Hand-over note after a visit to a maker of patch panels, fibre cassettes and wall boxes.

They need a coupler that joins two duplex LC patch cords, female to female, for singlemode fibre with non-angled (UPC) ends. It has to be blue, because installers read that colour as this type. They will take 500,000 a year. It is a cheap item bought in bulk, and price decides the order.

**Ports**
- IEC 61754-20 and TIA-604-10, two side by side at 6.25 mm pitch.
- Senior form at the front, mouth 14.5 to 14.7 mm from the optical plane. Junior form behind, 11.0 to 11.1 mm.
- Connector frames run in pockets 4.60 to 4.75 mm square. Latches catch 9.9 to 10.0 mm from the optical plane.
- Ferrules are 1.25 mm. The boss round each is 2.87 to 2.97 mm outside.

**Panel**
- Square cut-out 13.3 +0.1 mm, in sheet of 1.2 to 1.7 mm.
- The coupler goes in from behind, senior end first, and comes out the same way, by hand and without tools. Fingers can reach above and below it at the front.
- Cut-outs stand side by side at 15 mm pitch. Behind the sheet there is 17 mm of height.

**Duty**
- A pull of 40 N on either duplex cord.
- Insertion loss of 0.25 dB at most, 1260 to 1625 nm, over 500 matings.
- Indoors and in street cabinets, -40 to +75 °C.
- Ports arrive closed against dust. Each closure comes off with two fingers, at 1 to 15 N. Closed length 38 mm at most.

**Our shop:** toolmaking, presses for sheet metal, CNC machining, injection moulding, printing, bonding and welding benches, and an optical test room. Outside suppliers cover springs, turned parts, technical ceramics, rubber and packaging. The house rule for rigid mouldings is walls of about 1 mm and 0.5° of draft.

The designer's answer:

**What 0.25 dB asks of the alignment**

Singlemode light fills a spot about 4.6 µm in radius. Two fibres 1 µm out of line lose 4.34 × (1/4.6)² = 0.2 dB, nearly the whole allowance. A plain sleeve only 1 µm loose on each ferrule could let that happen. Mouldings are far coarser still, so they must not align the ferrules.

I use a split sleeve that springs onto both ferrules. It is bought, in zirconia: 6.8 mm long, 1.62 mm outside, with a 1.245 mm bore that the 1.25 mm ferrules open. Bronze would be cheaper but wears sooner over 500 matings. The sleeve must float, so its chamber is 1.8 mm across, which gives 0.18 mm of play, and is at least 0.2 mm longer than the sleeve. A lip at each end, bored 1.42 mm, lets the ferrule in and keeps the sleeve from following it out.

**Where to split the body**

The sleeve cannot pass either lip, so a one-piece body is out. One body with a separate boss insert for each light path would work, but it adds a million small mouldings a year and a joint deep inside a pocket.

I split the body at the optical plane instead. Each housing carries two bosses, and two bosses back to back make one chamber. The joint lies within the rib that stops the coupler against the panel: 1.8 mm of rib on the senior housing and 1.7 mm on the junior.

**Filling a 13.3 mm hole**

Two pockets at 6.25 mm pitch, with walls of about 1 mm, need 13.0 mm of width. That leaves 0.15 mm a side, too little for a spring clip or an arm. A side flange is out too: with 0.9 mm of lap each side it would be 15.1 mm wide, against the 15 mm pitch. Stop and latches therefore go above and below. The rib is 15.2 mm high and no wider than the body.

The senior roof lies 6.45 mm above the fibres: 5.43 mm for the connector's lever and 1.02 mm of wall. The floor goes equally far down, so that the body fills the hole. The junior housing does not enter the panel, so its floor stops at 3.5 mm and saves plastic. Its roof is as high as the senior's: at 5.95 mm it would be only 0.45 mm thick over the levers at the mouth, instead of 0.95 mm.

**Three arms that hold the sheet**

A stamped clip would be another 500,000 parts a year to make and fit. I mould the arms into the senior housing.

Each port needs a roof opening anyway, because its outer end, 9.95 mm from the optical plane, is the face that catches the connector's latch. An arm 2.5 mm wide and 7.0 mm long lies in each opening. Its barb is 0.5 mm high. Pressed flush, the plain beam sum gives 1.5 × 1.02 × 0.5 / 6.25² = 2.0% strain, about where ABS yields. A 1 mm barb would double that. The roof at the root also gives, and I estimate 1.2 to 1.4%, still to be tested.

Below, one arm 6 mm wide bends into the cored-out floor. It is 10.55 mm long, so passing the sheet strains it by only 1.5 × 1.1 × 0.5 / 9.8² = 0.9%. A finger that presses its crest level with the housing bends it by 0.75 mm, or 1.3%.

The steps stand 1.85 mm from the rib, for sheet up to 1.7 mm. A bending arm tips its crest toward the sheet by about 0.12 mm, so the crest sits 1.9 mm out and still clears. Two rigid pads, 0.25 mm high, flank the lower arm. Without them the body could drop 0.5 mm in the largest hole, and the upper barbs would lose their hold.

**Moulding ports that allow almost no draft**

Both housings are blue ABS: cheap, stiff and easily welded to itself. At this volume they are injection moulded in steel tools. Cores along the axis form the ports; slides from above and below form the latch openings.

- *Outside.* Draft along the axis would take another 0.13 mm from side walls that the pocket's own draft already thins to about 1 mm. The slides meet at the fibres' level instead, and the sides lean in from there, from 13.0 to 12.9 mm.
- *Pockets.* With 0.5° of draft the senior pocket would open from 4.63 to 4.87 mm, past the 4.75 mm allowed. The pockets therefore taper by only 0.2°.
- *Bosses.* The standard's outside diameter and the sleeve leave a chamber wall of 0.55 mm, well under our house rule. I mould a 1 mm pilot, with walls of about 0.95 mm, and open it with a step drill that also cuts the lead-in and forms the lip. This costs two million drilled bosses a year, plus deburring and washing.

**Closing the joint without trapping a sleeve**

Glue could creep into the chambers and fix the sleeves. Snaps would leave play at the optical plane. I weld ultrasonically: three ridges on the junior housing, 30 mm in all, melt into shallow traps. A ridge has 0.15 mm² of section and its trap 0.16 mm², so the faces can close. Under the 40 N pull the weld carries 40 / (30 × 0.6) = 2.2 MPa.

Standing in the senior housing, the sleeves project up to 3.3 mm. Two pins 4 mm long on the junior housing enter the ends of the floor coring first and guide it over them. A third, short pin locates the top.

**One dust plug for both ends**

The plug grips the boss, because the boss is the same at all four ports. It is 16.4 mm long, enough to stand 2.45 mm out of the deeper senior mouth. It is moulded in LDPE, 32 at a time, pulled along its axis with no slides. Three ribs stand about 0.13 mm tight on the boss, measured on diameter. A plain tight bore would have to stretch all round; the ribs only bend the wall between them.

**Order of assembly**

1. Wash and dry the drilled housings, and clean the sleeves.
2. Stand the senior housing joint face up and drop in two sleeves.
3. Lower the junior housing, latch channels on the same side, and weld until the faces meet.
4. Check that the sleeves float, gauge the ports and measure the loss.
5. Push in four plugs.

**Check against the brief**

| Target | Verdict |
|---|---|
| Blue; 6.25 mm pitch | met |
| Mouths | met: 14.6 and 11.05 mm; the junior mouth has 11.1 - 11.05 = 0.05 mm each way for moulding scatter |
| Pockets, catch, bosses | catch met, 9.95 mm against 9.9 to 10.0 mm; the others to be gauged, as pockets of 4.63 to 4.73 mm come within 0.02 mm of their limit and bosses of 2.90 to 2.96 mm within 0.01 mm |
| Rest of the port standard | not shown as a whole: the slots between the ledges and the cut-back's radius are within limits, as below; the other sizes have to be compared with both standards |
| Cut-out and sheet | met: 13.15 mm over the pads for a 13.3 mm hole, gap 1.85 mm for 1.7 mm sheet |
| 15 mm pitch, 17 mm height | met: 13.0 and 15.2 mm |
| Closed length 38 mm | met: 34.1 mm |
| In and out by hand | to be tested |
| 40 N pull | to be tested; in the largest hole the barbs bear on about 4 mm², or 10 MPa at 40 N |
| Loss, 500 matings, temperature | to be tested |
| Plug pull 1 to 15 N | to be tested; estimate 5 N, and 1.6 to 11 N over the fit's spread |
| House rule for walls and draft | missed in several places: among them, the senior roof thins to 0.45 mm over the levers at its mouth, the side walls to about 0.55 mm at the senior reliefs, the drilled bosses to 0.55 mm and the pockets' end walls to 0.65 mm; beside the lever slots both roofs are 6.45 - 3.85 = 2.6 mm thick at the locking faces; lever slots and latch openings have no draft, pockets 0.2° and the slots between the ledges 0.1° |
| Low price at 500,000 a year | not costed; drilling is the item to watch, and the unit cost has to be worked out, as price decides the order |

The port standard leaves little room for draft. It lets the pocket walls taper by 0.2°, so they run from 4.63 mm to 4.63 + 2 × 13.95 × tan 0.2° = 4.73 mm. With 0.5° the slot between the ledges would widen from 3.4 to 3.64 mm at the senior mouth, where the standard stops at 3.5. It tapers by 0.1°, to 3.4 + 2 × 13.6 × tan 0.1° = 3.45 mm. Both tapers miss our house rule of 0.5° and the cores will grip harder, so ejection has to be tried.

The cut-back for the connector's trigger has a radius of 2.3 mm, within the standard's 2.2 to 2.4.

I have to ask our toolmakers whether the thin places, and those with little or no draft, will fill and release, and whether the thick parts of both roofs will sink as they cool.

Other trade-offs:
- Thin sheet of 1.2 mm has 0.65 mm of end play.
- The upper arms' roots may take a slight set, and a blade can press them too far. This stays open: the strain has to be worked out with the roof's give, and unless it falls clear of yield the arms must be thinner than 1.02 mm.
- A swap needs both cords out and access to both sides of the panel.
- The levers have 1.6 mm of room above their shoulders in both housings; several makes of connector must be tried.
- The plugs have no gasket; they keep out dust, not water.

The toolmakers' answer, the comparison with the port standards, the upper arms' strain, the costing and the open tests hold up the release.

design.py (build123d, millimetres) builds the pieces and their assembly, and ends with product, the parts list, where each made piece names the folder of its shop programs. Its other words: bodies: what moves as one, the first standing still; joins: how the copies of a body hold; joints: a tree, each at 0 in the pose drawn; holds_by: the pair that keeps a setting, or hand, or load; flexible: thin and springy; stops: copies that meet at the end of a range; order: each copy with the way it comes from, and how far; show: about six seconds of the product at work; stands: false if it is held, hung or bolted down; mounted: what a wall, door or bench holds; comes_out: pulls right out; limbs: a latch, tab or flap that bends as part of its piece; yearly: how many are made in a year; spec: the ratings, loads, sizes and flows of such a product; tools: tool points with their payload.

FILE: design.py
"""LC/UPC duplex singlemode adapter: two welded housings, two split sleeves and four dust plugs."""
from math import atan2, degrees, radians, tan

from build123d import *


# Every piece lies along X. x counts from the optical plane, where the housings meet, and z from the fibres.
WIDTH = 13.0  # at the fibres' level; the sides' draft brings it to 12.9 at roof and floor
CORNER, RIB_HEIGHT, RIB_BLEND, MOUTH_BLEND = 0.6, 15.2, 0.2, 0.15
WALL, DRAFT = 1.02, 0.5
SLOPE = tan(radians(DRAFT))

# LC duplex ports, IEC 61754-20 and TIA-604-10
PITCH = 6.25
PORTS = (-PITCH / 2, PITCH / 2)
END_WALL, BOSS_D, BOSS_TIP_D, BOSS_TIP, BOSS_CHAMFER = 0.65, 2.96, 2.9, 4.05, 0.2
ENTRY_D, CHAMBER_D, CHAMBER_END, CHAMBER_MOUTH = 1.42, 1.8, 3.5, 2.4  # the lip is wider than the sleeve's float
PILOT_D, DRILL_POINT = 1.0, 118  # the chamber is cored small and drilled to size, as its wall is too thin to mould
POCKET, POCKET_CORNER, MOUTH, LEAD_IN = 4.63, 0.2, 5.3, 0.4
POCKET_DRAFT, LEDGE_DRAFT = 0.2, 0.1  # less than the house rule: the pockets stay within 4.60 to 4.75, the slots between the ledges within 3.5
LEDGE_SLOT, LEDGE_TOP, EAR_MOUTH, LEVER_SLOT, CATCH = 3.4, 3.1, 4.25, 2.65, 9.95
EAR_WAY = 4.65
SHOULDER, SHOULDER_LAND, OPENING_FLOOR = 3.85, 0.25, 3.6  # the shoulders ramp down to the locking faces

# Senior housing
SENIOR_LENGTH, SENIOR_TOP, SENIOR_RIB = 14.6, 6.45, 1.8
CUT_BACK, CUT_BACK_R, SENIOR_SLOT_TOP, OPENING_CORNER = 12.7, 2.3, 6.0, 0.4
RELIEF_WIDTH, RELIEF_LOW, RELIEF_HIGH = 5.6, -2.5, -1.25
RELIEF_DEPTH = 0.8
CORING_WIDTH, CORING_HEIGHT, CORING_Z, CORING_END = 10.8, 2.0, -4.45, 13.5  # the lower latch is rooted at its end
PRINT_D, PRINT_DEPTH = 1.5, 0.05
UPPER_PRINTS, LOWER_PRINTS = [(-5.3, 5.3), (0, 5.3), (5.3, 5.3)], [(-4.7, -3.5), (4.7, -3.5)]

# Panel mount
PANEL, CUT_OUT, PANEL_PLAY = 1.7, 13.3, 0.15  # the thickest sheet, its square hole (+0.1), and the play on both
PAD, PAD_WIDTH, PAD_Y = CUT_OUT - PANEL_PLAY - 2 * SENIOR_TOP, 1.4, 4.9  # two rigid pads under the body fill the hole's height
LATCH_TOE, LATCH_STEP, LATCH_RAMP = 2.95, SENIOR_RIB + PANEL + PANEL_PLAY, 7.3
LATCH_WIDTH, ROOT_BLEND = 2.5, 0.2
STEP_LEAN = 0.05
LATCH_CREST = LATCH_STEP + STEP_LEAN
BARB = 0.5
LOWER_LATCH_WIDTH, LOWER_OPENING = 6.0, 8.0

# Junior housing
JUNIOR_LENGTH, JUNIOR_TOP, JUNIOR_BOTTOM, JUNIOR_RIB = 11.05, 6.45, -3.5, 1.7
WINDOW_LENGTH, WINDOW_WIDTH, WINDOW_CORNER = 3.1, 1.05, 0.15
JUNIOR_SLOT_TOP, JUNIOR_SLOT_END = 5.5, 3.0

# Side outlines (x, z) of the latches' ramps, the pads, the lever slots and the shoulders
SLOT_LEAD, SLOT_FALL = 0.8, 0.08  # each roof thickens to a full wall just behind its mouth
UPPER_RAMP = [(LATCH_STEP, SENIOR_TOP), (LATCH_RAMP, SENIOR_TOP), (LATCH_CREST, SENIOR_TOP + BARB)]
LOWER_RAMP = [(LATCH_TOE, -SENIOR_TOP), (LATCH_TOE, -SENIOR_TOP - PAD), (LATCH_STEP, -SENIOR_TOP - PAD),
              (LATCH_CREST, -SENIOR_TOP - PAD - BARB), (LATCH_RAMP, -SENIOR_TOP)]
PAD_RAMP = [(SENIOR_RIB, -SENIOR_TOP), (SENIOR_RIB, -SENIOR_TOP - PAD), (LATCH_CREST, -SENIOR_TOP - PAD), (LATCH_RAMP, -SENIOR_TOP)]
SENIOR_SLOT = [(SENIOR_RIB, OPENING_FLOOR), (CUT_BACK + CUT_BACK_R, OPENING_FLOOR), (CUT_BACK, SENIOR_SLOT_TOP),
               (CUT_BACK - SLOT_LEAD, SENIOR_TOP - WALL), (CATCH, SENIOR_TOP - WALL), (SENIOR_RIB, SENIOR_TOP - WALL - SLOT_FALL)]
JUNIOR_SLOT = [(JUNIOR_SLOT_END, OPENING_FLOOR), (JUNIOR_LENGTH, OPENING_FLOOR), (JUNIOR_LENGTH, JUNIOR_SLOT_TOP),
               (CATCH, JUNIOR_TOP - WALL), (CATCH - WINDOW_LENGTH, JUNIOR_TOP - WALL - SLOT_FALL)]
SHOULDER_RAMP = [(0, EAR_MOUTH), (0, SHOULDER - CATCH * SLOPE), (CATCH + SHOULDER_LAND, SHOULDER), (JUNIOR_LENGTH, EAR_MOUTH)]

# Ultrasonic joint, as it lies on the junior housing
PIN_HOLE, PIN_AT, PIN_LENGTH, PIN_PLAY, PIN_CHAMFER = 1.4, (-4.1, 5.3), 1.6, 0.1, 0.25
LEAD_PIN_LENGTH = 4.0  # two long pins enter the ends of the coring before the sleeves meet their chambers
RIDGE_BASE, RIDGE_HEIGHT, TRAP_WIDTH, TRAP_DEPTH = 0.6, 0.5, 0.8, 0.2  # each ridge melts down by 0.3 and fills its trap
RIDGES = [(0, 6.75, 11, 0), (0, 1.3, 8, 90), (0, -6.75, 11, 0)]  # y, z, length and turn of the energy directors

# Split sleeve for the 1.25 ferrules of LC connectors
SLEEVE_LENGTH, SLEEVE_D, SLEEVE_BORE, SLEEVE_SLIT = 6.8, 1.62, 1.245, 0.2  # the ferrules spring it open
SLEEVE_CHAMFER = 0.05

# Dust plug
PLUG_LENGTH, GRIP_D, RIM, FLARE, RIM_BLEND, HOLLOW_D = 16.4, 5.7, 0.6, 1.4, 0.2, 3.1
STEM_D, STEM_END_D = 4.5, 4.25
HOLLOW_END_D, HOLLOW_DEPTH = 2.2, 8.0
SOCKET_MOUTH, SOCKET_D, SOCKET_DEPTH, SOCKET_END_D, SOCKET_END = 3.04, 2.98, 3.4, 2.0, 6.0  # clear of the boss
SEAT_D, SEAT_FROM, SEAT_WIDTH = 2.78, 2.0, 0.9  # three ribs stand 0.13 tight on the boss and bend the wall between them: about 5 N to pull
SEAT = [(0, SOCKET_MOUTH / 2), (SEAT_FROM, SEAT_D / 2), (SOCKET_END, SEAT_D / 2), (SOCKET_END, SOCKET_MOUTH / 2)]  # a rib's side outline

UPWARD, OUTWARD = (Align.CENTER, Align.MIN), (Align.MIN, Align.CENTER)


def across(outline, width=LEVER_SLOT, places=PORTS):
    """A side outline, extruded to that width about each place."""
    with BuildPart() as prisms:
        with BuildSketch([Plane.XZ.offset(y) for y in places]):
            Polygon(*outline, align=None)
        extrude(amount=width / 2, both=True)
    return prisms.part


def port_rooms(mouth, rib):
    """Both LC ports, without their bosses and lever slots."""
    with BuildPart() as rooms:
        with BuildSketch(Plane.YZ.offset(mouth)):  # ways for the ears of the connectors' latches, under the shoulders
            with Locations([(y, LEDGE_TOP) for y in PORTS]):
                Rectangle(EAR_WAY, EAR_MOUTH - LEDGE_TOP, align=UPWARD)
        extrude(amount=rib - mouth, taper=DRAFT)
        add(across(SHOULDER_RAMP, EAR_WAY), mode=Mode.SUBTRACT)
        with BuildSketch(Plane.YZ.offset(END_WALL)):  # pockets for the connectors' frames
            with Locations([(y, 0) for y in PORTS]):
                RectangleRounded(POCKET, POCKET, POCKET_CORNER)
        extrude(amount=mouth - END_WALL, taper=-POCKET_DRAFT)
        with BuildSketch(Plane.YZ.offset(WALL)):  # slots between the ledges, which widen by their draft
            with Locations([(y, 0) for y in PORTS]):
                Rectangle(LEDGE_SLOT, OPENING_FLOOR, align=UPWARD)
        extrude(amount=mouth - WALL, taper=-LEDGE_DRAFT)
        with BuildSketch(Plane.YZ.offset(mouth)):  # lead-ins
            with Locations([(y, 0) for y in PORTS]):
                RectangleRounded(MOUTH, MOUTH, POCKET_CORNER + LEAD_IN)
        extrude(amount=-LEAD_IN, taper=45)
    return rooms.part


def sleeve_boss():
    """A boss, with the ferrule's funnel and entry in its tip."""
    with BuildPart() as boss:
        with BuildSketch():
            Polygon((END_WALL, 0), (CHAMBER_END, 0), (CHAMBER_END, ENTRY_D / 2), (BOSS_TIP, ENTRY_D / 2),
                    (BOSS_TIP, BOSS_TIP_D / 2), (END_WALL, BOSS_D / 2), align=None)
            chamfer(vertices().group_by(Axis.X)[-1], BOSS_CHAMFER)
        revolve(axis=Axis.X)
    return boss.part


def chamber_pilots():
    """Both sleeve chambers as moulded: pilots for the drill."""
    with BuildPart() as pilots:
        with BuildSketch(Plane.YZ):
            with Locations([(y, 0) for y in PORTS]):
                Circle(PILOT_D / 2)
        extrude(amount=CHAMBER_END, taper=DRAFT)
    return pilots.part


def box(length, top, bottom, blend=0):
    """A box with rounded long edges and a blend round its far end; its sides have draft upward and downward."""
    side = [(WIDTH / 2 - abs(z) * SLOPE, z) for z in (bottom, 0, top)]
    with BuildPart() as plain:
        with BuildSketch(Plane.YZ):
            Polygon(*side, *[(-y, z) for y, z in reversed(side)], align=None)
            fillet(vertices().group_by(Axis.Y)[0] + vertices().group_by(Axis.Y)[-1], CORNER)
        extrude(amount=length)
        if blend:
            fillet(faces().sort_by(Axis.X)[-1].edges(), blend)
    return plain.part


def senior_box():
    with BuildPart() as body:
        add(box(SENIOR_LENGTH, SENIOR_TOP, -SENIOR_TOP))
        with BuildSketch(Plane.XZ):  # cut back for the connectors' triggers
            with Locations((CUT_BACK, LEDGE_TOP)):
                Rectangle(SENIOR_TOP, SENIOR_TOP, align=Align.MIN)
            fillet(vertices().group_by(Axis.X)[0].sort_by(Axis.Y)[0], CUT_BACK_R)
        extrude(amount=WIDTH, both=True, mode=Mode.SUBTRACT)
        mouth = edges().filter_by_position(Axis.X, CUT_BACK - MOUTH_BLEND, SENIOR_LENGTH + MOUTH_BLEND)
        cove = faces().filter_by(GeomType.CYLINDER).sort_by(Axis.X)[-1]
        fillet(mouth - cove.edges().group_by(Axis.X)[0], MOUTH_BLEND)  # softened edges round the mouth
    return body.part


def shell(body, length, rib):
    """A housing's box with its half of the rib, and both ports."""
    with BuildPart() as housing:
        add([body, box(rib, RIB_HEIGHT / 2, -RIB_HEIGHT / 2, RIB_BLEND)])
        add(port_rooms(length, rib), mode=Mode.SUBTRACT)
        with Locations([(0, y) for y in PORTS]):
            add(sleeve_boss())
        add(chamber_pilots(), mode=Mode.SUBTRACT)
    return housing.part


def latch_openings(root, width, latch_width, places):
    """The U-shaped openings round panel latches, as they lie in the roof."""
    with BuildPart() as openings:
        with BuildSketch(Plane.XY.offset(OPENING_FLOOR)):
            with Locations([(SENIOR_RIB, y) for y in places]):
                Rectangle(root - SENIOR_RIB, width, align=OUTWARD)
            with Locations([(LATCH_TOE, y) for y in places]):
                Rectangle(root, latch_width, align=OUTWARD, mode=Mode.SUBTRACT)
            fillet(vertices().group_by(Axis.X)[0], OPENING_CORNER)
            fillet(vertices().group_by(Axis.X)[-1], ROOT_BLEND)
        extrude(amount=SENIOR_TOP - OPENING_FLOOR)
    return openings.part


def roof_openings():
    """Round the two upper latches; their outer ends are the connectors' locking faces."""
    return latch_openings(CATCH, EAR_WAY, LATCH_WIDTH, PORTS)


def floor_opening():
    return Rot(180, 0, 0) * latch_openings(CORING_END, LOWER_OPENING, LOWER_LATCH_WIDTH, [0])


def floor_coring():
    """The thick floor is cored out, and the lower latch bends into it"""
    with BuildPart() as coring:
        with BuildSketch(Plane.YZ):
            with Locations((0, CORING_Z)):
                SlotOverall(CORING_WIDTH, CORING_HEIGHT)
        extrude(amount=CORING_END, taper=DRAFT)
    return coring.part


def latch_windows():
    """The four roof windows of the junior housing; their outer ends are the connectors' locking faces."""
    with BuildPart() as windows:
        with BuildSketch(Plane.XY.offset(OPENING_FLOOR)):
            with Locations([(CATCH - WINDOW_LENGTH / 2, y) for y in PORTS]):
                with GridLocations(0, EAR_WAY - WINDOW_WIDTH, 1, 2):
                    RectangleRounded(WINDOW_LENGTH, WINDOW_WIDTH, WINDOW_CORNER)
        extrude(amount=JUNIOR_TOP - OPENING_FLOOR)
    return windows.part


def joint_recesses():
    """The locating pin's hole and flash traps for the energy directors, in the senior housing's joint face."""
    with BuildPart() as recesses:
        with BuildSketch(Plane.YZ):
            with Locations((-PIN_AT[0], PIN_AT[1])):
                Circle(PIN_HOLE / 2)
        extrude(amount=SENIOR_RIB)
        with BuildSketch(Plane.YZ):
            for y, z, length, turn in RIDGES:
                with Locations((-y, z)):
                    Rectangle(length + TRAP_WIDTH - RIDGE_BASE, TRAP_WIDTH, rotation=turn)
        extrude(amount=TRAP_DEPTH)
    return recesses.part


def senior_moulding():
    with BuildPart() as housing:
        add(shell(senior_box(), SENIOR_LENGTH, SENIOR_RIB))
        add(across(SENIOR_SLOT), mode=Mode.SUBTRACT)
        with BuildSketch(Plane.YZ.offset(SENIOR_LENGTH)):  # reliefs at the foot of the walls
            with Locations([(y, RELIEF_LOW) for y in PORTS]):
                Rectangle(RELIEF_WIDTH, RELIEF_HIGH - RELIEF_LOW, align=UPWARD)
        extrude(amount=-RELIEF_DEPTH, taper=DRAFT, mode=Mode.SUBTRACT)
        add(across(UPPER_RAMP, LATCH_WIDTH))  # upper panel latches
        add(roof_openings(), mode=Mode.SUBTRACT)
        add(across(LOWER_RAMP, LOWER_LATCH_WIDTH, [0]))  # lower panel latch between its two pads
        add(across(PAD_RAMP, PAD_WIDTH, [-PAD_Y, PAD_Y]))
        add([floor_opening(), floor_coring()], mode=Mode.SUBTRACT)
        for face, prints in ((CUT_BACK, UPPER_PRINTS), (SENIOR_LENGTH, LOWER_PRINTS)):  # ejector prints
            with BuildSketch(Plane.YZ.offset(face - PRINT_DEPTH)):
                with Locations(prints):
                    Circle(PRINT_D / 2)
            extrude(amount=CUT_BACK_R, mode=Mode.SUBTRACT)
        add(joint_recesses(), mode=Mode.SUBTRACT)
    return housing.part


def junior_moulding():
    long_pins = [(side * (CORING_WIDTH - CORING_HEIGHT) / 2, CORING_Z) for side in (-1, 1)]
    with BuildPart() as housing:
        add(shell(box(JUNIOR_LENGTH, JUNIOR_TOP, JUNIOR_BOTTOM, MOUTH_BLEND), JUNIOR_LENGTH, JUNIOR_RIB))
        add(across(JUNIOR_SLOT), mode=Mode.SUBTRACT)
        add(latch_windows(), mode=Mode.SUBTRACT)
        for places, hole, length in (([PIN_AT], PIN_HOLE, PIN_LENGTH), (long_pins, CORING_HEIGHT, LEAD_PIN_LENGTH)):  # locating pins
            with BuildSketch(Plane.YZ):
                with Locations(places):
                    Circle((hole - PIN_PLAY) / 2)
            extrude(amount=-length, taper=DRAFT)
            chamfer(edges(Select.LAST).group_by(Axis.X)[0], PIN_CHAMFER)
        for y, z, length, turn in RIDGES:  # energy directors, which melt into the traps
            with BuildSketch(Location((0, y, z), (turn + 90, 0, 0))):
                Polygon((0, -RIDGE_BASE / 2), (0, RIDGE_BASE / 2), (-RIDGE_HEIGHT, 0), align=None)
            extrude(amount=length / 2, both=True)
    return housing.part


def bored(moulding):
    """Opens both pilots from the joint face to chambers for the sleeves, with lead-ins; the drill's point forms the lips that keep them in."""
    with BuildPart() as housing:
        add(moulding)
        with Locations([Plane((0, y, 0), z_dir=(-1, 0, 0)) for y in PORTS]):
            CounterSinkHole(CHAMBER_D / 2, CHAMBER_MOUTH / 2, CHAMBER_END, 90)
        with Locations([Plane((CHAMBER_END, y, 0), z_dir=(-1, 0, 0)) for y in PORTS]):
            CounterSinkHole(ENTRY_D / 2, CHAMBER_D / 2, BOSS_TIP - CHAMBER_END, DRILL_POINT)
    return housing.part


def make_senior_housing():
    return bored(senior_moulding())


def make_junior_housing():
    return bored(junior_moulding())


def make_split_sleeve():
    with BuildPart() as sleeve:
        with BuildSketch(Plane.YZ):
            Circle(SLEEVE_D / 2)
            Circle(SLEEVE_BORE / 2, mode=Mode.SUBTRACT)
        extrude(amount=SLEEVE_LENGTH / 2, both=True)
        chamfer(edges().filter_by(GeomType.CIRCLE), SLEEVE_CHAMFER)
        Box(SLEEVE_LENGTH, SLEEVE_SLIT, SLEEVE_D, align=(Align.CENTER, *UPWARD), mode=Mode.SUBTRACT)
    return sleeve.part


def make_dust_plug():
    floor = PLUG_LENGTH - HOLLOW_DEPTH
    with BuildPart() as plug:
        with BuildSketch():
            Polygon((0, 0), (PLUG_LENGTH, 0), (PLUG_LENGTH, GRIP_D / 2), (PLUG_LENGTH - RIM, GRIP_D / 2),
                    (PLUG_LENGTH - RIM - FLARE, STEM_D / 2), (0, STEM_END_D / 2), align=None)  # stem and flared grip
            fillet(vertices().group_by(Axis.Y)[-1], RIM_BLEND)
            Polygon((0, 0), (SOCKET_END, 0), (SOCKET_END, SOCKET_END_D / 2), (SOCKET_DEPTH, SOCKET_D / 2),
                    (0, SOCKET_MOUTH / 2), align=None, mode=Mode.SUBTRACT)  # socket
            Polygon((floor, 0), (PLUG_LENGTH, 0), (PLUG_LENGTH, HOLLOW_D / 2), (floor, HOLLOW_END_D / 2), align=None, mode=Mode.SUBTRACT)  # hollow in the grip
        revolve(axis=Axis.X)
        for turn in (0, 120, 240):  # ribs that grip the boss
            add(across(SEAT, SEAT_WIDTH, [0]), rotation=(turn, 0, 0))
    return plug.part


AXIS_Z = RIB_HEIGHT / 2
PLUGS = [(way, y) for way in (-1, 1) for y in PORTS]  # the way each plug comes out, and its port

if __name__ == "__main__":
    senior, junior, sleeve, plug = make_senior_housing(), make_junior_housing(), make_split_sleeve(), make_dust_plug()
    assembly = Compound(children=[
        Location((0, 0, AXIS_Z), (0, 0, 180)) * senior,  # Senior housing-1
        Location((0, 0, AXIS_Z)) * junior,  # Junior housing-1
        *[Location((0, y, AXIS_Z)) * sleeve for y in PORTS],  # Split sleeve
        *[Location((way * END_WALL, y, AXIS_Z), (0, 0, 90 - 90 * way)) * plug for way, y in PLUGS],  # Dust plug
    ])

HOUSING = {-1: "Senior housing-1", 1: "Junior housing-1"}
LATCHES = {"upper latch A": (1, PORTS[1], LATCH_WIDTH, CATCH, BARB), "upper latch B": (1, PORTS[0], LATCH_WIDTH, CATCH, BARB),
           "lower latch": (-1, 0, LOWER_LATCH_WIDTH, CORING_END, PAD + BARB)}  # side, y, width, root and crest
FLUSH = {name: round(degrees(atan2(crest, root - LATCH_CREST)), 1) for name, (*_, root, crest) in LATCHES.items()}  # degrees until a crest is level with the housing, which stops the finger
PLUG_TRAVEL = 16

product = {
    "name": "LC/UPC duplex singlemode adapter",
    "yearly": 500000,
    "pieces": {
        "Senior housing": {"folder": "senior_housing", "material": "ABS", "finish": "#2f68b0 plastic"},
        "Junior housing": {"folder": "junior_housing", "material": "ABS", "finish": "#2f68b0 plastic"},
        "Split sleeve": {"bought": "zirconia split sleeve for 1.25 ferrules, 1.62 x 6.8", "material": "zirconia ceramic", "finish": "white ceramic", "grams": 0.03},
        "Dust plug": {"folder": "dust_plug", "material": "LDPE", "finish": "white plastic", "flexible": True},
    },
    "bodies": {"adapter": ["Senior housing-1", "Junior housing-1", "Split sleeve-1", "Split sleeve-2"],
               **{f"plug {n}": [f"Dust plug-{n}"] for n in range(1, len(PLUGS) + 1)}},
    "joins": [["Senior housing-1", "Junior housing-1", "weld"]],  # ultrasonic; the ridges are drawn unmelted, so their tips reach through the traps' floors
    "joints": [{"name": f"pull {n}", "type": "slide", "on": "adapter", "moves": f"plug {n}", "at": [way * END_WALL, y, AXIS_Z], "axis": [way, 0, 0],
                "range": [0, PLUG_TRAVEL], "comes_out": True, "holds_by": [f"Dust plug-{n}", HOUSING[way]]} for n, (way, y) in enumerate(PLUGS, 1)],
    "stops": [{"joint": f"pull {n}", "at": 0, "between": [f"Dust plug-{n}", HOUSING[way]]} for n, (way, y) in enumerate(PLUGS, 1)],
    "limbs": [{"name": name, "of": "Senior housing-1", "range": [0, FLUSH[name]], "axis": [0, side, 0],
               "at": [-root, -y, AXIS_Z + side * (SENIOR_TOP - WALL / 2)],
               "box": [[LATCH_TOE - 0.5, y - width / 2 - 0.3, min(side * EAR_MOUTH, side * AXIS_Z)],
                       [root - ROOT_BLEND, y + width / 2 + 0.3, max(side * EAR_MOUTH, side * AXIS_Z)]]} for name, (side, y, width, root, _) in LATCHES.items()],
    "order": [{"put": ["Senior housing-1"]},
              {"put": ["Split sleeve-1", "Split sleeve-2"], "from": [1, 0, 0], "travel": 6},
              {"put": ["Junior housing-1"], "from": [1, 0, 0], "travel": 8},
              {"put": ["Dust plug-1", "Dust plug-2"], "from": [-1, 0, 0], "travel": PLUG_TRAVEL},
              {"put": ["Dust plug-3", "Dust plug-4"], "from": [1, 0, 0], "travel": PLUG_TRAVEL}],

    "show": [{"move": FLUSH, "seconds": 1},
             {"move": dict.fromkeys(LATCHES, 0), "seconds": 0.4},
             {"move": {"pull 1": PLUG_TRAVEL, "pull 2": PLUG_TRAVEL}, "seconds": 1.5},
             {"move": {"pull 3": PLUG_TRAVEL, "pull 4": PLUG_TRAVEL}, "seconds": 1.5},
             {"move": {f"pull {n}": 0 for n in range(1, len(PLUGS) + 1)}, "seconds": 1.6}],
    "stands": False,
    "mounted": ["Senior housing-1"],  # a panel lies between its rib and its three latches
    "spec": {"size": [2 * (END_WALL + PLUG_LENGTH), WIDTH, RIB_HEIGHT], "grams": 3,
             "loads": [{"on": "Junior housing-1", "newtons": 40, "way": [1, 0, 0]}],
             "mates": [["Senior housing-1", "LC adapter"], ["Junior housing-1", "LC adapter"]],
             # thumb and finger pinch all three latches and push the tall end back; the adapter is taken from behind the panel
             "swap": {"pull": [1, 0, 0], "grip": "Senior housing-1", "release": "lower latch", "pinched_with": ["upper latch A", "upper latch B"], "tools": False}},
}
